Hand-over after the visit to the furniture retailer

The customer sells armchairs for small flats and wants a folding side table to stand beside them. It holds drinks, a lamp or a pile of books, and disappears when guests leave. Many buyers are older and live alone. They expect 1,500 tables a year, called off in batches.

What they need:

- Top: at least 450 x 450 mm, 530 to 660 mm above the floor to suit the chairs' arms. The open table must fit a 550 x 550 mm space.
- Load: 25 kg in daily use and 50 kg in a test, at the middle of the top. Floors are often polished, so it may not rely on grip. It must stand safely even if the user forgets to fasten something.
- Stability: a hand pressing down with 100 N, 50 mm in from the middle of any edge, must not tip it.
- Folding: one person, no tools, no loose parts, no more than 40 N per hand, and no fingers between moving legs.
- Storage: no more than 110 mm thick when folded, to go beside a wardrobe.
- Carrying: no more than 7 kg. Folded, it is carried in one hand and stays shut. Open and cleared, it can be lifted by its top and moved without folding up.
- Environment: indoors, from heated winter rooms to damp summers, about 35 to 70% relative humidity. Nothing may split or jam.
- Care: owners want to remove scratches and glass rings themselves, at home.

Cost aim: 45 euros ex works, packed. They will not pay separately for tooling.

They showed me a table that dropped when its catch was left open. They will not stock anything that can do that.

# The design

**A table that must fold in the hands but not under a lamp**

The hard part is the floor. A folding stand wants to spread under load, a polished floor won't stop it, and I may not rely on a catch. I take the loads as 250 N in use and 500 N as proof.

Two leg frames crossing on one rod fold flat and need few pieces. I set the legs at 52 degrees, 360 mm from foot to rod and 355 mm from rod to top hinge. At proof each leg top carries 125 N. Its foot and top are 440 mm apart along the floor, and the top hinge is 280 mm above the rod, so the thrust is 125 x 440.2 / 279.7 = 197 N on each side, 394 N in all.

The angle is a compromise. With the same legs at 45 degrees the thrust grows to about the whole load and the top drops to 536 mm, near the lower limit. At 60 degrees the thrust falls to 0.58 of the load, but the top rises to 649 mm, near the upper limit, and the feet draw in to about 201 mm from the middle.

What holds the 394 N? A one-piece top, hinged to one frame and hooked to the other, puts 197 N on each hook, and a hook that isn't home drops the table. A loose tray on a stand breaks the rule on loose parts. So I split the top into two leaves and cross them over. The front leaf hangs on battens that hinge at the rear leg tops; the rear leaf's battens hinge at the front. When the X spreads, it pulls the leaves together until they butt at the middle seam. More load shuts the seam harder.

**Wood, and how thick**

Painted steel tube would carry the load, but its owner can't sand out a scratch. Solid sheesham with an oil finish can be repaired at home. I take 770 kg/m3 and 97 MPa in bending.

All four legs and four battens come from one planed strip, 36 x 18 mm, which serves the cost aim. A leg's worst section is at the rod hole: 125 N x 222 mm = 27.7 Nm on about 3,900 mm3, or 7 MPa. If one leaf's two battens carry the whole proof load, the first screw slot sees 125 N x 190 mm = 24 Nm on about 1,900 mm3, or 13 MPa.

The top is 500 x 500 x 12 mm. At 18 mm it would add 1.2 kg and pass the 7 kg limit, and the folded table would be about 112 mm thick.

The panels' grain runs along the seam, across the battens. Glued down, they could split: at 0.2% per point of moisture and 6 points, the wood 185 mm beyond a fixed point moves 2.2 mm. So a dowel 15 mm from the seam fixes each panel to each of its battens and takes the thrust, 197 N on 50 mm2, or 3.9 MPa. Four screws further out on each batten sit in slots that let their heads slide 2.25 mm each way.

**Pivots in drilled wood**

A plain 6 mm steel rod joins all four legs and keeps both crossings in line. It presses on a leg with 197 / (6 x 18) = 1.8 MPa. Its bending is at most 197 N x 19.6 mm = 3.9 Nm, or 182 MPa, against a yield of 355 MPa. Set collars inside and screwed-on washers outside trap each pair of legs, with a nylon washer between them. In damp each pair can swell by 0.43 mm, which would stiffen the fold if the legs fitted tightly, so the rod stands 0.5 mm proud of them at each end.

At the front, the handle bar is also the hinge. If the battens turned on the full 34 mm bar, only 1 mm of wood would be left around it. I turn the ends down to 15.9 mm tenons, which leaves 9.8 mm beyond a 16.4 mm eye. The tenon tips are glued and screwed into the inner legs.

At the rear, each outer leg turns on an 8 mm shoulder screw held in a threaded insert in the batten. A cast hinge would be neater, but a die at, say, 9,000 euros costs 6 euros a table over a year's 1,500. The pin's load is 233 N (197 and 125 N combined) on 8 x 11.5 mm of wood, or 2.5 MPa. A 3.5 mm spacer lets the batten swing past the rod's end.

**Folding it, and keeping it shut**

The user takes a leaf by its outer edge in each hand and lifts. The leaves tip up, the legs close beneath them, and no hand is near the legs. A stretcher across each frame stops the other frame's legs 1.2 degrees short of parallel. Then the leaves are lowered, one on each side.

Two sliding wooden bolts serve only for carrying. One, behind the handle, joins the two leaves when the table is open, or locks the rear leaf to a leg when it is folded. A shorter one at the left locks the front leaf shut, and that keeps the frames shut too. O-rings hold the bolts where they are put, and pins keep them from falling out. Both are drawn before folding or opening.

**Making 1,500 a year**

No dies or moulds. Legs, battens and stretchers are planed strip, cut and then routed and drilled; this asks for straight grain and holes set from one datum. Panels are glued up from boards, planed and routed. The handle and bolts are turned from dowel stock. The rod is sawn, drilled, tapped and blackened. Screws, nails, inserts, collars, washers, dowels, pins and O-rings are bought in standard sizes; the nylon spacers and shims are simple rings. Wood is oiled before assembly, with glue faces left bare.

Assembly starts with the inner battens on the handle, then the rear panel, shims, inner legs and rear stretcher. The front leaf is built separately with its inserts and hinged to the outer legs, which are already joined by the front stretcher. The two halves slide together, and the rod goes through the legs, the nylon washers and the collars. The wide washers are screwed to its ends, the collars are set against the inner legs with a 0.5 mm gauge under each wide washer, and the bolts and their pins go in last.

**Check against the brief**

- Top size and height: met, 500 x 500 mm at 593 mm, against at least 450 x 450 mm at 530 to 660 mm.
- Floor space: met; feet, battens and handle all lie under the top, which is 500 mm square in a space of 550 mm.
- 25 and 50 kg: to be tested. At 500 N the legs and battens see at most 13 of the wood's 97 MPa, and the rod 182 of 355. The tightest place I have worked out is the inner batten's eye, where I estimate 1.6 MPa across the grain against 2.4 allowed; the hold of the inserts and dowels isn't shown yet.
- Safe with nothing fastened: met while it stands, since the seam carries the thrust and the bolts are not needed. Missed when it is lifted by its top with the bolt drawn: it then folds, and the customer must be told. Before release it needs catches that shut by themselves and hold each leaf down on the other's battens, well away from the seam; joined at the seam alone, the leaves could still tip up and fold. They must open only to a hand on each leaf, never to plain lifting.
- Tipping: met. At a side edge the push falls 2 mm outside the feet, 0.2 Nm, against 59 N x 198 mm = 11.7 Nm from the weight.
- Folding without tools or loose parts: met. No hands between the legs: only if the leaflet's method is followed, so missed until the catches are in. They must also hold each lowered leaf to its own legs, or the folded legs can still be pulled apart by hand.
- Hand force: to be tested; I estimate 29 N per hand, and opening the catches will add to it.
- Folded thickness: met, about 100 mm of the 110 allowed (36 mm in front of the outer legs' centre line, 64 mm behind).
- Mass: met. About 6.8 litres of wood is 5.2 kg; with steel and an allowance for dense boards I specify 6.0 kg, against a limit of 7.
- Carried folded: to be tested. Both leaves are locked, and the handle is at the top.
- Lifted open: to be tested. I estimate 70 N on the bolt, about 19 MPa in bending.
- Humidity: to be tested. The slots take the panels' swelling, with almost nothing spare if all 6 points go one way, so they must be cut longer to allow for errors in drilling. Each pair of legs can swell by 2 x 18 x 1.2% = 0.43 mm, within its 0.5 mm of play on the rod.
- Home repair: met by oiled solid wood.
- Cost: not costed, so the 45 euros ex works is open until pieces, labour, jigs and packing are priced, with the catches and reinforced eyes. The strip section shared by legs and battens, the bought hardware and the absence of dies serve it.

Some weak spots are still open, and those that can hurt someone must be put right before release. The table is no seat: I estimate that the eyes reach their limit at about 750 N. Someone will sit on it all the same, and that need is missed: the eyes must be reinforced across the grain, and the whole table worked out and tested for an adult's weight. Each insert is only 13 mm long and 18 mm from its batten's end, and the dowels enter the thin panels by about one diameter. Both carry the thrust, and the pin's 233 N, acting 11 mm from the batten, also pries at the insert with 2.6 Nm. Their hold at 500 N must be worked out; if it falls short, the table needs longer inserts in thicker battens, or more dowels. Pulling the legs apart to open the table stalls half way; the leaves must be raised and pushed together. The leaflet packed with each table must say so, and that the table is no seat.

The model that follows has none of the catches, reinforced eyes and longer slots yet, and mustn't be released without them. Lifted open with the bolt drawn, it folds, and pushing its legs together with the leaves unheld lets the leaves fall.

design.py (build123d, millimetres) builds the pieces and their assembly, and ends with product, the parts list, where each made piece names the folder of its shop programs. Its other words: bodies: what moves as one, the first standing still; joins: how the copies of a body hold; joints: a tree, each at 0 in the pose drawn; after: joints that move first; holds_by: the pair that keeps a setting, or hand, or load; lifted: off the floor for this move; stops: copies that meet at the end of a range; followers: pushed along until they touch; order: each copy with the way it comes from, and how far; show: about six seconds of the product at work; carries: the load of its use; yearly: how many are made in a year; spec: the ratings, loads, sizes and flows of such a product.

FILE: design.py
"""Folding side table in sheesham (Indian rosewood).

Two leg frames cross on one rod. The top is two leaves: the front one hinges on the rear leg tops, the rear one
on the handle at the front. A load spreads the legs and so draws the leaves together until they butt.
To fold, a leaf is taken by its outer edge in each hand and both are lifted: they tip up and the legs close under them.
The hands then lower the leaves, one on each side. The handle only carries the folded table; it doesn't fold it.
To open, a leaf is raised in each hand and the two are pushed together, which spreads the legs. Pulling the legs
apart doesn't open it: the hanging leaves stall them half way.
For carrying, a bolt behind the handle locks the table open, or the rear leaf shut; a short one at the left locks the
front leaf shut. Both are drawn before the table is folded or opened.
"""
from math import asin, atan2, cos, degrees, radians, sin, tan

from build123d import *


# Legs and battens, all of one planed section
WIDTH, THICK, EASE = 36, 18, 2
ANGLE = 52                          # of the open legs to the floor
LOWER, UPPER = 360, 355             # along a leg: foot to rod, rod to hinge
BATTEN_INSET = 5                    # of its slanted end from the edge of the top
BATTEN_TIP = 3                      # blunt tip of that end

# Top: each leaf is a panel, glued up from boards, with two V-grooves
TOP, SEAM = 500, 0.1                # the seam between the unloaded leaves
PANEL_W, PANEL_T, PANEL_EASE, CORNER_R = TOP / 2, 12, 1.5, 5
GROOVE_W, GROOVE_YS = 3, [PANEL_W / 3, 2 * PANEL_W / 3]
# A dowel by the seam fixes a panel to each batten and takes the thrust; further out, screws in slots let it swell
DOWEL_D, DOWEL_L, DOWEL_Y = 8, 30, 15
DOWEL_IN_PANEL, DOWEL_IN_BATTEN = 9, 22             # depths of their holes
SCREW_D, SCREW_L, SCREW_BITE = 4, 25, 9
SCREW_HEAD_D, SCREW_HEAD_H = 9.5, 3
SCREW_PILOT, SCREW_PILOT_DEPTH = 2.8, 9.5
SCREW_YS = [35 + i * 55 for i in range(4)]          # from the seam
SLOT_W, HEAD_SLOT_W, SLOT_TRAVEL = 5, 10, 4

# Handle: a long tenon at each end; a batten turns on its root, and its tip is glued in the leg and screwed to the socket's floor
HANDLE_D, HANDLE_L, CHAMFER = 34, 300, 0.5
TENON_D, EYE_D = 15.9, 16.4                         # the eye is small, since the wood beyond it is short grain
SOCKET_D, SOCKET_DEPTH = 16, 12                     # the spare glue leaves by the screw's hole
PLAY = 0.75                         # on each side of an inner batten
SHIM_D, SHIM_T = 32, 0.5            # keeps the batten off the leg and its glue
HANDLE_SCREW_D = 5
HANDLE_SCREW_L, HANDLE_HOLE, HANDLE_PILOT, HANDLE_PILOT_DEPTH = 45, 5.5, 3.5, 40

# Stretchers: cross-halved with the legs and glued; the front one is nailed, the rear one screwed
STRETCHER_L, STRETCHER_W, STRETCHER_T = 450, 48, 12
STRETCHER_AT = 267                  # down the leg from the rod
HOUSING, NOTCH, FIT = 3, 2, 0.2     # depth in the stretcher, depth in the leg, play for the glue
FIXING_PITCH = 28
NAIL_D, NAIL_L, NAIL_HEAD_D, NAIL_PILOT, NAIL_PILOT_DEPTH = 2, 30, 2.8, 1.4, 15
REAR_SCREW_L, REAR_SCREW_HOLE, REAR_PILOT_DEPTH = 35, 4.5, 27

# Pivot rod: plain where the legs turn, with a set collar inside each pair and a screwed-on washer outside
ROD_D, PIVOT_HOLE = 6, 6.3
ROD_PLAY = 0.5                      # lets each pair of legs swell between its collar and its wide washer
END_SCREW_D, END_SCREW_L, END_HEAD_D, END_HEAD_H = 4, 10, 7.6, 2.2  # ISO 7380 M4
END_TAP_DEPTH, END_PILOT, END_HOLE_DEPTH = 10, 3.3, 13
WIDE_WASHER_D, WIDE_WASHER_T, WIDE_WASHER_BORE = 25, 1.5, 4.3
WASHER_BORE, WASHER_D, WASHER_T = 6.4, 12, 1.6      # nylon M6, between the legs
COLLAR_D, COLLAR_L = 12, 8                          # DIN 705 A6
SET_SCREW_D, SET_SCREW_L = 4, 4                     # ISO 4026 M4

# Hinges of the front leaf: the leg turns freely on a shoulder screw, which clamps a wide washer to an insert in the batten
# The insert is set flush in epoxy; the screw has an adhesive locking patch and is tightened to 3 Nm
SHOULDER_D, SHOULDER_L, SHOULDER_HEAD_D, SHOULDER_HEAD_H = 8, 16, 13, 5.5   # ISO 7379
HINGE_THREAD_D, HINGE_THREAD_L = 6, 11
HINGE_HOLE, HINGE_BORE = 8.3, 14
INSERT_D, INSERT_L, INSERT_HOLE, INSERT_DEPTH = 10, 13, 8.5, 14
SPACER_BORE, SPACER_D, SPACER_T = 8.4, 22, 3.5      # lets an outer batten fold past the rod's end
SPACER_PLAY, HEAD_PLAY = 0.4, 0.6                   # beside the spacer, and more under the head, which runs clear

# Bolt: it slides in the right inner batten, into the outer batten (open) or the inner leg (folded)
BOLT_AT = 100                                       # behind the handle
BOLT_D, BOLT_L, BOLT_NOSE = 12, 72, 2
NECK_D, NECK_L, KNOB_D, KNOB_L, KNOB_CHAMFER = 16, 8, 24, 8, 1
BOLT_HOLE, KEEP_D, KEEP_DEPTH = 12.3, 13, 11        # its guide, and the holes that it is shot into
RING_CORD, RING_GROOVE_D, RING_GROOVE_W = 2, 15.5, 2.5      # an O-ring in the guide keeps it where it is put
RING_Z = -4                                         # from the middle of the guide
FLAT_DEPTH, PIN_D, PIN_L = 2, 3, 28                 # a spring pin across a flat keeps it in the guide

# Leaf bolt: a shorter one in the left outer batten, as far from its hinge, that is shot into the outer leg (folded)
LEAF_BOLT_L = 33

# Places that follow from the sizes
SIN, COS = sin(radians(ANGLE)), cos(radians(ANGLE))
ROD_Z, HINGE_Y, HINGE_Z = LOWER * SIN, UPPER * COS, (LOWER + UPPER) * SIN
PANEL_Z = HINGE_Z + WIDTH / 2
INNER_BATTEN_X = HANDLE_L / 2 + PLAY + THICK / 2
INNER_LEG_X = INNER_BATTEN_X + THICK + PLAY + SHIM_T
OUTER_LEG_X = INNER_LEG_X + THICK + WASHER_T
LEG_FACE = OUTER_LEG_X + THICK / 2
ROD_END = LEG_FACE + ROD_PLAY
SHOULDER_X = LEG_FACE + SPACER_T + SPACER_PLAY
OUTER_BATTEN_X = SHOULDER_X + WIDE_WASHER_T + THICK / 2
HINGE_BORE_DEPTH = THICK + SPACER_T + SPACER_PLAY + HEAD_PLAY - SHOULDER_L
JOURNAL_END = INNER_LEG_X - THICK / 2
TENON_END = JOURNAL_END + SOCKET_DEPTH
BATTEN_REACH = HINGE_Y + TOP / 2 - BATTEN_INSET
BATTEN_HEEL = BATTEN_REACH - WIDTH + BATTEN_TIP     # where the 45 degree slant meets the lower edge
SEAM_X = HINGE_Y + SEAM / 2                         # along a batten
DOWEL_X, SCREW_XS = SEAM_X + DOWEL_Y, [SEAM_X + y for y in SCREW_YS]
SCREW_SEAT = WIDTH / 2 + SCREW_BITE - SCREW_L       # of the screws' heads, above a batten's centre line
FIXING_XS = [-STRETCHER_AT - FIXING_PITCH / 2, -STRETCHER_AT + FIXING_PITCH / 2]
AJAR = (HOUSING + NOTCH) / (STRETCHER_AT - STRETCHER_W / 2 + EASE)  # radians between the frames when the stretchers stop them
FOLD = 180 - 2 * ANGLE - degrees(AJAR)
FRONT_LEAN = AJAR * (UPPER / SEAM_X - 1)                            # radians off the legs when the front panel lies on the inner ones
FRONT_DROP = ANGLE - degrees(FRONT_LEAN)
REAR_LEAN = asin((WIDTH + COLLAR_D) / 2 / UPPER)                    # radians off the legs when the inner battens lie on the collars
REAR_DROP = ANGLE - degrees(REAR_LEAN)
LEAVES_UP = -FOLD / 2 - degrees(atan2(HINGE_Y, WIDTH / 2 + PANEL_T))    # legs closed: until the raised leaves meet
OPEN_KEEP = (2 * HINGE_Y - BOLT_AT, 0)                                  # on the outer batten
SHUT_KEEP = (UPPER - BOLT_AT * cos(REAR_LEAN), BOLT_AT * sin(REAR_LEAN))    # on the inner leg
LEAF_KEEP = (UPPER - BOLT_AT * cos(FRONT_LEAN), BOLT_AT * sin(FRONT_LEAN))  # on the outer leg
BOLT_DRAWN, LEAF_BOLT_DRAWN = [length - THICK + CHAMFER for length in (BOLT_L, LEAF_BOLT_L)]    # the nose is just inside the guide
BOLT_SHUT = BOLT_DRAWN - KEEP_DEPTH                 # its nose is in the inner leg
FLAT_X = BOLT_D / 2 - FLAT_DEPTH
PIN_X = BOLT_AT + FLAT_X + FIT + PIN_D / 2

STANDING = (Align.CENTER, Align.CENTER, Align.MIN)
HANGING = (Align.CENTER, Align.CENTER, Align.MAX)
FLIP = Rot(180, 0, 0)


def side_face(point, side):
    """A place on the +z (side 1) or -z (side -1) face of a leg or batten."""
    return Plane((*point, side * THICK / 2), z_dir=(0, 0, side))


def on_edge(x, y):
    """A place on a leg or batten whose z points out of the +y edge."""
    return Location((x, y, 0), (-90, 0, 0))


def leg_blank(pilot, pilot_depth):
    """Along x from the rod hole; the stretcher lies in the +y edge."""
    half = WIDTH / 2
    toe = half / tan(radians(ANGLE))
    with BuildPart() as leg:
        with BuildSketch():
            with BuildLine():
                Polyline((UPPER, half), (-LOWER - toe, half), (-LOWER + toe, -half), (UPPER, -half))
                ThreePointArc((UPPER, -half), (UPPER + half, 0), (UPPER, half))
            make_face()
        extrude(amount=THICK / 2, both=True)
        fillet(leg.edges().filter_by(Plane.XY).sort_by(Axis.X)[2:], EASE)   # all but the foot
        Hole(PIVOT_HOLE / 2)
        with Locations(on_edge(-STRETCHER_AT, half)):
            Box(STRETCHER_W + FIT, THICK, NOTCH, align=HANGING, mode=Mode.SUBTRACT)
        with Locations(*[on_edge(x, half - NOTCH) for x in FIXING_XS]):
            Hole(pilot / 2, pilot_depth)
    return leg.part


def outer_leg(inside):
    with BuildPart() as leg:
        add(leg_blank(NAIL_PILOT, NAIL_PILOT_DEPTH))
        with Locations(side_face((UPPER, 0), inside)):
            CounterBoreHole(HINGE_HOLE / 2, HINGE_BORE / 2, HINGE_BORE_DEPTH)
    return leg.part


def inner_leg(inside):
    with BuildPart() as leg:
        add(leg_blank(SCREW_PILOT, REAR_PILOT_DEPTH))
        with Locations(side_face((UPPER, 0), inside)):
            Hole(SOCKET_D / 2, SOCKET_DEPTH)
        with Locations(side_face((UPPER, 0), -inside)):
            CounterSinkHole(HANDLE_HOLE / 2, HANDLE_SCREW_D, counter_sink_angle=90)
    return leg.part


def with_keep(blank, point, side=1):
    """With a blind hole for a bolt in its +z (side 1) or -z (side -1) face."""
    with BuildPart() as piece:
        add(blank)
        with Locations(side_face(point, side)):
            Hole(KEEP_D / 2, KEEP_DEPTH)
    return piece.part


def with_guide(blank, ring_z):
    """A batten with a guide for a bolt, a groove for its O-ring and a hole for its stop pin."""
    with BuildPart() as batten:
        add(blank)
        with Locations((BOLT_AT, 0, ring_z)):
            Hole(BOLT_HOLE / 2)
            Cylinder(RING_GROOVE_D / 2, RING_GROOVE_W, mode=Mode.SUBTRACT)
        with Locations(on_edge(PIN_X, -WIDTH / 2)):
            Hole(PIN_D / 2, PIN_L)
    return batten.part


def make_outer_leg_left():
    return with_keep(outer_leg(inside=1), LEAF_KEEP, side=-1)


def make_outer_leg_right():
    return outer_leg(inside=-1)


def make_inner_leg_left():
    return inner_leg(inside=-1)


def make_inner_leg_right():
    return with_keep(inner_leg(inside=1), SHUT_KEEP)


def batten_blank():
    """Along x from its hinge; the panel lies on the +y edge."""
    half = WIDTH / 2
    with BuildPart() as batten:
        with BuildSketch():
            with BuildLine():
                Polyline((0, half), (BATTEN_REACH, half), (BATTEN_REACH, half - BATTEN_TIP), (BATTEN_HEEL, -half), (0, -half))
                ThreePointArc((0, -half), (-half, 0), (0, half))
            make_face()
        extrude(amount=THICK / 2, both=True)
        fillet(batten.edges().filter_by(Plane.XY), EASE)
        with Locations(on_edge(DOWEL_X, half)):
            Hole(DOWEL_D / 2, DOWEL_IN_BATTEN)
        for width, way in ((SLOT_W, 1), (HEAD_SLOT_W, -1)):
            with BuildSketch(*[on_edge(x, SCREW_SEAT) for x in SCREW_XS]):
                SlotCenterToCenter(SLOT_TRAVEL, width)
            extrude(amount=way * WIDTH, mode=Mode.SUBTRACT)
    return batten.part


def outer_batten(inside):
    with BuildPart() as batten:
        add(batten_blank())
        with Locations(side_face((0, 0), inside)):
            Hole(INSERT_HOLE / 2, INSERT_DEPTH)
    return batten.part


def make_outer_batten_left():
    return with_guide(outer_batten(inside=-1), -RING_Z)


def make_outer_batten_right():
    return with_keep(outer_batten(inside=1), OPEN_KEEP)


def make_inner_batten_left():
    with BuildPart() as batten:
        add(batten_blank())     # behind its round end it is like an outer batten
        Hole(EYE_D / 2)
    return batten.part


def make_inner_batten_right():
    return with_guide(make_inner_batten_left(), RING_Z)


def panel(batten_x):
    """The grain runs along x; underside at z = 0, the seam at y = 0."""
    with BuildPart() as board:
        with BuildSketch() as outline:
            Rectangle(TOP, PANEL_W, align=(Align.CENTER, Align.MIN))
            fillet(outline.vertices().group_by(Axis.Y)[-1], CORNER_R)
        extrude(amount=PANEL_T)
        fillet(board.edges().filter_by(Plane.XY), PANEL_EASE)
        with BuildSketch(Plane.YZ):
            with Locations(*[(y, PANEL_T) for y in GROOVE_YS]):
                RegularPolygon(GROOVE_W / 2, 4)
        extrude(amount=TOP / 2, both=True, mode=Mode.SUBTRACT)
        with Locations((-batten_x, 0), (batten_x, 0)):
            with Locations((0, DOWEL_Y)):
                Hole(DOWEL_D / 2, DOWEL_IN_PANEL)
            with Locations(*[(0, y) for y in SCREW_YS]):
                Hole(SCREW_PILOT / 2, SCREW_PILOT_DEPTH)
    return board.part


def make_front_panel():
    return panel(OUTER_BATTEN_X)


def make_rear_panel():
    return panel(INNER_BATTEN_X)


def stretcher(leg_x):
    """Along x; its back, with a housing for each leg, at z = 0."""
    with BuildPart() as board:
        Box(STRETCHER_L, STRETCHER_W, STRETCHER_T, align=STANDING)
        fillet(board.edges(), EASE)
        with Locations((-leg_x, 0), (leg_x, 0)):
            Box(THICK + FIT, STRETCHER_W, HOUSING, align=STANDING, mode=Mode.SUBTRACT)
    return board.part


def fixings(leg_x):
    """Where a stretcher's nails or screws enter its face."""
    return [Pos(x, y / 2, STRETCHER_T) for x in (-leg_x, leg_x) for y in (-FIXING_PITCH, FIXING_PITCH)]


def make_front_stretcher():
    with BuildPart() as board:
        add(stretcher(OUTER_LEG_X))
        with Locations(*fixings(OUTER_LEG_X)):
            Hole(NAIL_PILOT / 2)
    return board.part


def make_rear_stretcher():
    with BuildPart() as board:
        add(stretcher(INNER_LEG_X))
        with Locations(*fixings(INNER_LEG_X)):
            CounterSinkHole(REAR_SCREW_HOLE / 2, SCREW_D, counter_sink_angle=90)
    return board.part


def make_handle():
    with BuildPart() as handle:
        for d, length in ((HANDLE_D, HANDLE_L), (TENON_D, 2 * TENON_END)):
            Cylinder(d / 2, length)
            rims = handle.edges().group_by(Axis.Z)
            chamfer(rims[0] + rims[-1], CHAMFER)
        with Locations((0, 0, TENON_END), (0, 0, -TENON_END)):
            Hole(HANDLE_PILOT / 2, HANDLE_PILOT_DEPTH)
    return handle.part


def bolt_flat(drawn):
    """The middle and the length of the flat on a bolt that is drawn so far."""
    return (THICK + drawn - PLAY) / 2, drawn + PIN_D + PLAY


def sliding_bolt(length, drawn):
    """Along z from the neck's shoulder to the nose."""
    flat_z, flat_l = bolt_flat(drawn)
    with BuildPart() as bolt:
        with Locations((0, 0, -NECK_L)):
            Cylinder(KNOB_D / 2, KNOB_L, align=HANGING)
        chamfer(bolt.edges().filter_by(GeomType.CIRCLE), KNOB_CHAMFER)
        Cylinder(NECK_D / 2, NECK_L, align=HANGING)
        Cylinder(BOLT_D / 2, length, align=STANDING)
        chamfer(bolt.edges().sort_by(Axis.Z)[-1], BOLT_NOSE)
        with Locations((FLAT_X + BOLT_D / 2, 0, flat_z)):
            Box(BOLT_D, BOLT_D, flat_l, mode=Mode.SUBTRACT)
    return bolt.part


def make_bolt():
    return sliding_bolt(BOLT_L, BOLT_DRAWN)


def make_leaf_bolt():
    return sliding_bolt(LEAF_BOLT_L, LEAF_BOLT_DRAWN)


def make_pivot_rod():
    with BuildPart() as rod:
        Cylinder(ROD_D / 2, 2 * ROD_END)
        with Locations((0, 0, ROD_END), (0, 0, -ROD_END)):
            Hole(END_SCREW_D / 2, END_TAP_DEPTH)
            Hole(END_PILOT / 2, END_HOLE_DEPTH)
    return rod.part


# Bought parts


def make_washer(bore, outside, height):
    with BuildPart() as washer:
        Cylinder(outside / 2, height, align=STANDING)
        Hole(bore / 2)
    return washer.part


def make_collar():
    with BuildPart() as collar:
        add(make_washer(ROD_D, COLLAR_D, COLLAR_L))
        with Locations(on_edge(0, 0) * Pos(0, -COLLAR_L / 2)):
            Cylinder(SET_SCREW_D / 2, COLLAR_D, align=STANDING, mode=Mode.SUBTRACT)
    return collar.part


def with_socket(blank, across):
    """With a hexagon socket in its top."""
    with BuildPart() as screw:
        add(blank)
        with BuildSketch(Plane.XY.offset(blank.bounding_box().max.Z)):
            RegularPolygon(across / 2, 6, major_radius=False)
        extrude(amount=-0.6 * across, mode=Mode.SUBTRACT)
    return screw.part


def make_set_screw():
    return with_socket(Cylinder(SET_SCREW_D / 2, SET_SCREW_L, align=HANGING), 2)


def make_end_screw():
    with BuildPart() as screw:
        Cylinder(END_HEAD_D / 2, END_HEAD_H, align=STANDING)
        fillet(screw.edges().sort_by(Axis.Z)[-1], 0.9 * END_HEAD_H)
        Cylinder(END_SCREW_D / 2, END_SCREW_L, align=HANGING)
    return with_socket(screw.part, 2.5)


def make_hinge_screw():
    with BuildPart() as screw:
        Cylinder(SHOULDER_HEAD_D / 2, SHOULDER_HEAD_H, align=STANDING)
        Cylinder(SHOULDER_D / 2, SHOULDER_L, align=HANGING)
        Cylinder(HINGE_THREAD_D / 2, SHOULDER_L + HINGE_THREAD_L, align=HANGING)
    return with_socket(screw.part, 4)


def make_wood_screw(d, length):
    with BuildPart() as screw:
        with BuildSketch(Plane.XZ):
            Polygon((0, 0), (0, -length), (d / 2, 1.2 * d - length), (d / 2, -d / 2), (d, 0), align=None)
        revolve(axis=Axis.Z)
        Box(d / 4, 2 * d, d / 4, align=HANGING, mode=Mode.SUBTRACT)
    return screw.part


def make_panel_screw():
    r, rim = SCREW_D / 2, SCREW_HEAD_D / 2
    with BuildPart() as screw:
        with BuildSketch(Plane.XZ):
            Polygon((0, SCREW_HEAD_H), (0, -SCREW_L), (r, SCREW_D - SCREW_L), (r, 0), (rim, 0), (rim, 1), (1.5 * r, SCREW_HEAD_H), align=None)
        revolve(axis=Axis.Z)
    return with_socket(screw.part, 3)


def make_nail():
    r = NAIL_D / 2
    with BuildPart() as nail:
        with BuildSketch(Plane.XZ):
            Polygon((0, 0), (0, -NAIL_L), (r, 1.5 * NAIL_D - NAIL_L), (r, -NAIL_D), (NAIL_HEAD_D / 2, 0), align=None)
        revolve(axis=Axis.Z)
    return nail.part


def make_dowel():
    with BuildPart() as dowel:
        Cylinder(DOWEL_D / 2, DOWEL_L, align=HANGING)
        chamfer(dowel.edges().filter_by(GeomType.CIRCLE), CHAMFER)
    return dowel.part


def make_stop_pin():
    with BuildPart() as pin:
        Cylinder(PIN_D / 2, PIN_L, align=STANDING)      # as squeezed in its hole, without the slit
    return pin.part


def make_bolt_ring():
    with BuildPart() as ring:
        Torus((BOLT_D + RING_CORD) / 2, RING_CORD / 2)
    return ring.part


def both_sides(x, y, z):
    """The left and the right place on a pivot line, z pointing outward."""
    return [Location((side * x, y, z), (0, side * 90, 0)) for side in (-1, 1)]


if __name__ == "__main__":
    half_turn, sides = Rot(0, 0, 180), (-1, 1)
    outer = Plane((0, 0, ROD_Z), x_dir=(0, COS, SIN), z_dir=(1, 0, 0)).location
    rear = Plane((0, -HINGE_Y, HINGE_Z), x_dir=(0, 1, 0), z_dir=(1, 0, 0)).location
    inner, front = half_turn * outer, half_turn * rear
    halved = Plane((-STRETCHER_AT, WIDTH / 2 - NOTCH - HOUSING, 0), x_dir=(0, 0, 1), z_dir=(0, 1, 0)).location
    battens = [leaf * Pos(0, 0, s * z) for leaf, z in ((front, OUTER_BATTEN_X), (rear, INNER_BATTEN_X)) for s in sides]
    collars = [outer * Pos(0, 0, s * (JOURNAL_END - COLLAR_L / 2)) for s in sides]
    guides = [battens[3] * Pos(BOLT_AT, 0), battens[1] * Pos(BOLT_AT, 0) * FLIP]
    dowel, nail, collar, ring, pin = make_dowel(), make_nail(), make_collar(), make_bolt_ring(), make_stop_pin()
    set_screw, end_screw, hinge_screw, panel_screw = make_set_screw(), make_end_screw(), make_hinge_screw(), make_panel_screw()
    handle_screw, rear_screw = make_wood_screw(HANDLE_SCREW_D, HANDLE_SCREW_L), make_wood_screw(SCREW_D, REAR_SCREW_L)

    wide_washer, hinge_washer = [make_washer(bore, WIDE_WASHER_D, WIDE_WASHER_T) for bore in (WIDE_WASHER_BORE, WASHER_BORE)]
    leg_washer, shim = make_washer(WASHER_BORE, WASHER_D, WASHER_T), make_washer(EYE_D, SHIM_D, SHIM_T)
    spacer = make_washer(SPACER_BORE, SPACER_D, SPACER_T)
    insert = make_washer(HINGE_THREAD_D, INSERT_D, INSERT_L)

    assembly = Compound(children=[
        outer * Pos(0, 0, -OUTER_LEG_X) * make_outer_leg_left(),  # Outer leg left-1
        outer * Pos(0, 0, OUTER_LEG_X) * make_outer_leg_right(),  # Outer leg right-1
        outer * halved * make_front_stretcher(),  # Front stretcher-1
        inner * Pos(0, 0, INNER_LEG_X) * make_inner_leg_left(),  # Inner leg left-1
        inner * Pos(0, 0, -INNER_LEG_X) * make_inner_leg_right(),  # Inner leg right-1
        inner * halved * make_rear_stretcher(),  # Rear stretcher-1
        rear * make_handle(),  # Handle-1
        battens[1] * make_outer_batten_left(),  # Outer batten left-1
        battens[0] * make_outer_batten_right(),  # Outer batten right-1
        battens[2] * make_inner_batten_left(),  # Inner batten left-1
        battens[3] * make_inner_batten_right(),  # Inner batten right-1
        half_turn * Pos(0, SEAM / 2, PANEL_Z) * make_front_panel(),  # Front panel-1
        Pos(0, SEAM / 2, PANEL_Z) * make_rear_panel(),  # Rear panel-1
        guides[0] * Pos(0, 0, -THICK / 2) * make_bolt(),  # Bolt-1
        guides[1] * Pos(0, 0, -THICK / 2) * make_leaf_bolt(),  # Leaf bolt-1
        *[place * Pos(0, 0, RING_Z) * ring for place in guides],  # Bolt ring
        *[place * on_edge(PIN_X, -WIDTH / 2) * pin for place in (battens[3], battens[1])],  # Stop pin
        outer * make_pivot_rod(),  # Pivot rod-1
        *[place * Pos(0, 0, -COLLAR_L / 2) * collar for place in collars],  # Collar
        *[place * on_edge(0, ROD_D / 2 + SET_SCREW_L) * set_screw for place in collars],  # Set screw
        *[place * leg_washer for place in both_sides(INNER_LEG_X + THICK / 2, 0, ROD_Z)],  # Leg washer
        *[place * wide_washer for place in both_sides(ROD_END, 0, ROD_Z)],  # Wide washer
        *[place * end_screw for place in both_sides(ROD_END + WIDE_WASHER_T, 0, ROD_Z)],  # End screw
        *[place * shim for place in both_sides(JOURNAL_END - SHIM_T, -HINGE_Y, HINGE_Z)],  # Shim
        *[place * handle_screw for place in both_sides(INNER_LEG_X + THICK / 2, -HINGE_Y, HINGE_Z)],  # Handle screw
        *[place * FLIP * hinge_screw for place in both_sides(SHOULDER_X - SHOULDER_L, HINGE_Y, HINGE_Z)],  # Hinge screw
        *[place * spacer for place in both_sides(LEG_FACE, HINGE_Y, HINGE_Z)],  # Hinge spacer
        *[place * hinge_washer for place in both_sides(SHOULDER_X, HINGE_Y, HINGE_Z)],  # Hinge washer
        *[place * insert for place in both_sides(OUTER_BATTEN_X - THICK / 2, HINGE_Y, HINGE_Z)],  # Insert
        *[place * on_edge(DOWEL_X, WIDTH / 2 + DOWEL_IN_PANEL - CHAMFER) * dowel for place in battens],  # Dowel
        *[place * on_edge(x, SCREW_SEAT) * FLIP * panel_screw for place in battens for x in SCREW_XS],  # Panel screw
        *[outer * halved * place * nail for place in fixings(OUTER_LEG_X)],  # Nail
        *[inner * halved * place * rear_screw for place in fixings(INNER_LEG_X)],  # Stretcher screw
    ])


def copies(name, first, last):
    return [f"{name}-{i}" for i in range(first, last + 1)]


def put(names, way, travel=45):
    return {"put": names, "from": way, "travel": travel}


def from_sides(left, right, outside=1):
    """Two steps of assembly: a pair goes on from the left and from the right, or (outside -1) from the middle."""
    return [put([left], [-outside, 0, 0]), put([right], [outside, 0, 0])]


def pair(name):
    return copies(name, 1, 2)


def thread(male, d, pitch, start, end):
    return {"male": male, "d": d, "pitch": pitch, "from": start, "to": end}


WOODEN = ["Outer leg left", "Outer leg right", "Inner leg left", "Inner leg right", "Front stretcher", "Rear stretcher",
          "Outer batten left", "Outer batten right", "Inner batten left", "Inner batten right",
          "Handle", "Front panel", "Rear panel", "Bolt", "Leaf bolt"]
OUTER_LEGS, INNER_LEGS = ["Outer leg left-1", "Outer leg right-1"], ["Inner leg left-1", "Inner leg right-1"]
OUTER_BATTENS, INNER_BATTENS = ["Outer batten right-1", "Outer batten left-1"], ["Inner batten left-1", "Inner batten right-1"]
UP, DOWN, FRONT_EDGE, REAR_EDGE = [0, 0, 1], [0, 0, -1], [0, -SIN, COS], [0, SIN, COS]
DRAWN = {"bolt": BOLT_DRAWN, "leaf bolt": LEAF_BOLT_DRAWN}
TIPPED = -FOLD / 2 - 55             # legs closed: the leaves, lifted by their edges, stand 55 degrees above level

product = {
    "name": "Folding side table",
    "yearly": 1500,
    "pieces": {
        **{name: {"folder": name.lower().replace(" ", "_"), "material": "rosewood", "finish": "acacia"} for name in WOODEN},
        # Bright-drawn mild steel, which drawing makes as strong as S355
        "Pivot rod": {"folder": "pivot_rod", "material": "structural steel S355", "finish": "blackened steel"},
        "Collar": {"bought": "set collar DIN 705 A6", "material": "steel", "finish": "blackened steel",
                   "threads": [thread(False, SET_SCREW_D, 0.7, [0, ROD_D / 2, COLLAR_L / 2], [0, COLLAR_D / 2, COLLAR_L / 2])]},
        "Set screw": {"bought": f"ISO4026 M{SET_SCREW_D}x{SET_SCREW_L}", "finish": "blackened steel"},
        "Leg washer": {"bought": "NYLON M6", "finish": "black plastic"},
        "Wide washer": {"bought": "mudguard washer 4.3 x 25 x 1.5", "material": "steel", "finish": "blackened steel"},
        "End screw": {"bought": f"ISO7380 M{END_SCREW_D}x{END_SCREW_L}", "finish": "blackened steel"},
        "Shim": {"bought": f"nylon shim washer {EYE_D} x {SHIM_D} x {SHIM_T}", "material": "PA6", "finish": "black plastic"},
        "Handle screw": {"bought": f"WOOD {HANDLE_SCREW_D}x{HANDLE_SCREW_L}"},
        "Hinge screw": {"bought": "shoulder screw ISO 7379 8 x 16, M6, class 12.9, with adhesive locking patch DIN 267-27",
                        "material": "steel", "finish": "blackened steel",
                        "threads": [thread(True, HINGE_THREAD_D, 1, [0, 0, -SHOULDER_L], [0, 0, -SHOULDER_L - HINGE_THREAD_L])]},
        "Hinge spacer": {"bought": f"nylon spacer {SPACER_BORE} x {SPACER_D} x {SPACER_T}", "material": "PA6", "finish": "black plastic"},
        "Hinge washer": {"bought": "mudguard washer 6.4 x 25 x 1.5", "material": "steel", "finish": "blackened steel"},
        "Insert": {"bought": f"slotted screw-in insert for wood M6 x {INSERT_L}", "material": "steel", "finish": "zinc steel",
                   "threads": [thread(False, HINGE_THREAD_D, 1, [0, 0, 0], [0, 0, INSERT_L]),
                               thread(True, INSERT_D, -2.5, [0, 0, 0], [0, 0, INSERT_L])]},
        "Bolt ring": {"bought": f"ORING {BOLT_D}x{RING_CORD}"},
        "Stop pin": {"bought": f"spring pin ISO 8752 {PIN_D} x {PIN_L}", "material": "steel", "finish": "blackened steel"},
        "Dowel": {"bought": f"fluted beech dowel {DOWEL_D} x {DOWEL_L}", "material": "beech", "finish": "beech"},
        "Panel screw": {"bought": f"washer-head wood screw {SCREW_D} x {SCREW_L}", "material": "steel", "finish": "zinc steel",
                        "threads": [thread(True, SCREW_D, -1.8, [0, 0, 0], [0, 0, -SCREW_L])]},
        "Nail": {"bought": f"lost-head nail {NAIL_D} x {NAIL_L}", "material": "steel", "finish": "blackened steel"},
        "Stretcher screw": {"bought": f"WOOD {SCREW_D}x{REAR_SCREW_L}"},
    },
    "bodies": {
        "outer frame": [*OUTER_LEGS, "Front stretcher-1", "Pivot rod-1"],
        "inner frame": [*INNER_LEGS, "Rear stretcher-1", "Handle-1", *pair("Handle screw"), *pair("Shim"),
                        *copies("Stretcher screw", 1, 4)],
        "front leaf": [*OUTER_BATTENS, "Front panel-1", *copies("Dowel", 1, 2), *copies("Panel screw", 1, 8),
                       *pair("Insert"), *pair("Hinge screw"), *pair("Hinge washer"), "Bolt ring-2", "Stop pin-2"],
        "rear leaf": [*INNER_BATTENS, "Rear panel-1", *copies("Dowel", 3, 4), *copies("Panel screw", 9, 16),
                      "Bolt ring-1", "Stop pin-1"],
        "bolt": ["Bolt-1"],
        "leaf bolt": ["Leaf bolt-1"],
    },
    "joins": [
        *[["Front stretcher-1", leg, "glue"] for leg in OUTER_LEGS],
        *[[rail, leg, "glue"] for rail in ("Rear stretcher-1", "Handle-1") for leg in INNER_LEGS],
        *[[f"Dowel-{i + 1}", piece, "glue"] for i, batten in enumerate(OUTER_BATTENS + INNER_BATTENS)
          for piece in (batten, "Front panel-1" if batten in OUTER_BATTENS else "Rear panel-1")],
        *[[nail, OUTER_LEGS[i // 2], "press"] for i, nail in enumerate(copies("Nail", 1, 4))],     # driven into undersize pilots
        ["Stop pin-1", "Inner batten right-1", "press"], ["Stop pin-2", "Outer batten left-1", "press"],
        ["Insert-1", "Outer batten left-1", "glue"], ["Insert-2", "Outer batten right-1", "glue"],  # epoxy on the outer thread
        *[[screw, insert, "glue"] for screw, insert in zip(pair("Hinge screw"), pair("Insert"))],   # the locking patch
    ],
    "joints": [
        {"name": "fold", "type": "hinge", "on": "outer frame", "moves": "inner frame",
         "at": [0, 0, ROD_Z], "axis": [-1, 0, 0], "range": [0, FOLD], "lifted": True, "after": DRAWN},
        {"name": "front drop", "type": "hinge", "on": "outer frame", "moves": "front leaf",
         "at": [0, HINGE_Y, HINGE_Z], "axis": [1, 0, 0], "range": [LEAVES_UP, FRONT_DROP], "holds_by": "hand", "after": {**DRAWN, "fold": FOLD}},
        {"name": "rear drop", "type": "hinge", "on": "inner frame", "moves": "rear leaf",
         "at": [0, -HINGE_Y, HINGE_Z], "axis": [-1, 0, 0], "range": [LEAVES_UP, REAR_DROP], "holds_by": "hand", "after": {**DRAWN, "fold": FOLD}},
        {"name": "bolt", "type": "slide", "on": "rear leaf", "moves": "bolt", "at": [INNER_BATTEN_X, BOLT_AT - HINGE_Y, HINGE_Z],
         "axis": [-1, 0, 0], "range": [0, BOLT_DRAWN], "holds_by": ["Bolt ring-1", "Bolt-1"]},
        {"name": "leaf bolt", "type": "slide", "on": "front leaf", "moves": "leaf bolt", "at": [-OUTER_BATTEN_X, HINGE_Y - BOLT_AT, HINGE_Z],
         "axis": [-1, 0, 0], "range": [0, LEAF_BOLT_DRAWN], "holds_by": ["Bolt ring-2", "Leaf bolt-1"]},
    ],
    "stops": [{"joint": "fold", "at": 0, "between": ["Front panel-1", "Rear panel-1"]},
              {"joint": "fold", "at": FOLD, "between": ["Rear stretcher-1", "Outer leg right-1"]},
              {"joint": "front drop", "at": FRONT_DROP, "between": ["Front panel-1", "Inner leg right-1"]},
              {"joint": "rear drop", "at": REAR_DROP, "between": ["Inner batten right-1", "Collar-2"]},
              {"joint": "bolt", "at": 0, "between": ["Bolt-1", "Inner batten right-1"]},
              {"joint": "bolt", "at": BOLT_DRAWN, "between": ["Bolt-1", "Stop pin-1"]},
              {"joint": "leaf bolt", "at": 0, "between": ["Leaf bolt-1", "Outer batten left-1"]},
              {"joint": "leaf bolt", "at": LEAF_BOLT_DRAWN, "between": ["Leaf bolt-1", "Stop pin-2"]}],
    # A hand holds each leaf in folding and opening; let go, it lies on the other frame's legs and the other leaf's battens
    "followers": [
        {"joint": "front drop", "between": ["Front panel-1", "Inner leg right-1"], "toward": 1},
        {"joint": "rear drop", "between": ["Rear panel-1", "Outer leg right-1"], "toward": 1},
    ],
    # Each frame is built with its leaf on the bench; the two halves are then slid together and the rod goes through
    "order": [
        {"put": ["Handle-1"]},
        *from_sides(*INNER_BATTENS),
        put(["Bolt ring-1"], [-1, 0, 0]),
        put(copies("Dowel", 3, 4), UP), put(["Rear panel-1"], UP), put(copies("Panel screw", 9, 16), DOWN),
        *from_sides(*pair("Shim")), *from_sides(*INNER_LEGS), *from_sides(*pair("Handle screw")),
        put(["Rear stretcher-1"], REAR_EDGE), put(copies("Stretcher screw", 1, 4), REAR_EDGE),
        {"group": "front leaf", "steps": [
            {"put": ["Front panel-1"]}, put(copies("Dowel", 1, 2), DOWN), put(OUTER_BATTENS, DOWN),
            put(copies("Panel screw", 1, 8), DOWN), *from_sides(*pair("Insert"), -1), put(["Bolt ring-2"], [-1, 0, 0])]},
        {"group": "front half", "steps": [
            {"put": ["Front stretcher-1"]}, put(OUTER_LEGS, [0, SIN, -COS]), put(copies("Nail", 1, 4), FRONT_EDGE),
            put(["@front leaf"], UP, 60),
            *[put(pair(name), UP) for name in ("Hinge spacer", "Hinge washer")],
            *from_sides(*pair("Hinge screw"), -1)]},
        put(["@front half"], [0, -1, 0], 520),
        put(pair("Leg washer"), [0, -1, 0]), put(pair("Collar"), [0, -1, 0]),
        put(["Pivot rod-1"], [1, 0, 0], 2 * ROD_END + 5),
        *from_sides(*pair("Wide washer")), *from_sides(*pair("End screw")),
        put(pair("Set screw"), FRONT_EDGE, 10),
        put(["Bolt-1"], [-1, 0, 0], BOLT_L + 5), put(["Leaf bolt-1"], [-1, 0, 0]), put(pair("Stop pin"), DOWN),
    ],
    "show": [{"move": DRAWN, "seconds": 0.5},
             {"move": {"fold": FOLD, "front drop": TIPPED, "rear drop": TIPPED}, "seconds": 1.3},
             {"move": {"front drop": FRONT_DROP, "rear drop": REAR_DROP}, "seconds": 1.3},
             {"move": {"bolt": BOLT_SHUT, "leaf bolt": 0}, "seconds": 0.3}, {"move": DRAWN, "seconds": 0.3},
             {"move": {"front drop": -FOLD / 2, "rear drop": -FOLD / 2}, "seconds": 1},
             {"move": {"fold": 0, "front drop": 0, "rear drop": 0}, "seconds": 1.3},
             {"move": {"bolt": 0, "leaf bolt": 0}, "seconds": 0.5}],
    "carries": [{"on": ["Front panel-1", "Rear panel-1"], "newtons": 250}],
    # The load below is the proof load, twice the rating
    "spec": {"size": [TOP, TOP, PANEL_Z + PANEL_T], "grams": 6000,
             "loads": [{"on": "Front panel-1", "newtons": 500, "way": DOWN, "at": [0, -PANEL_W / 6, PANEL_Z + PANEL_T]}]},
}
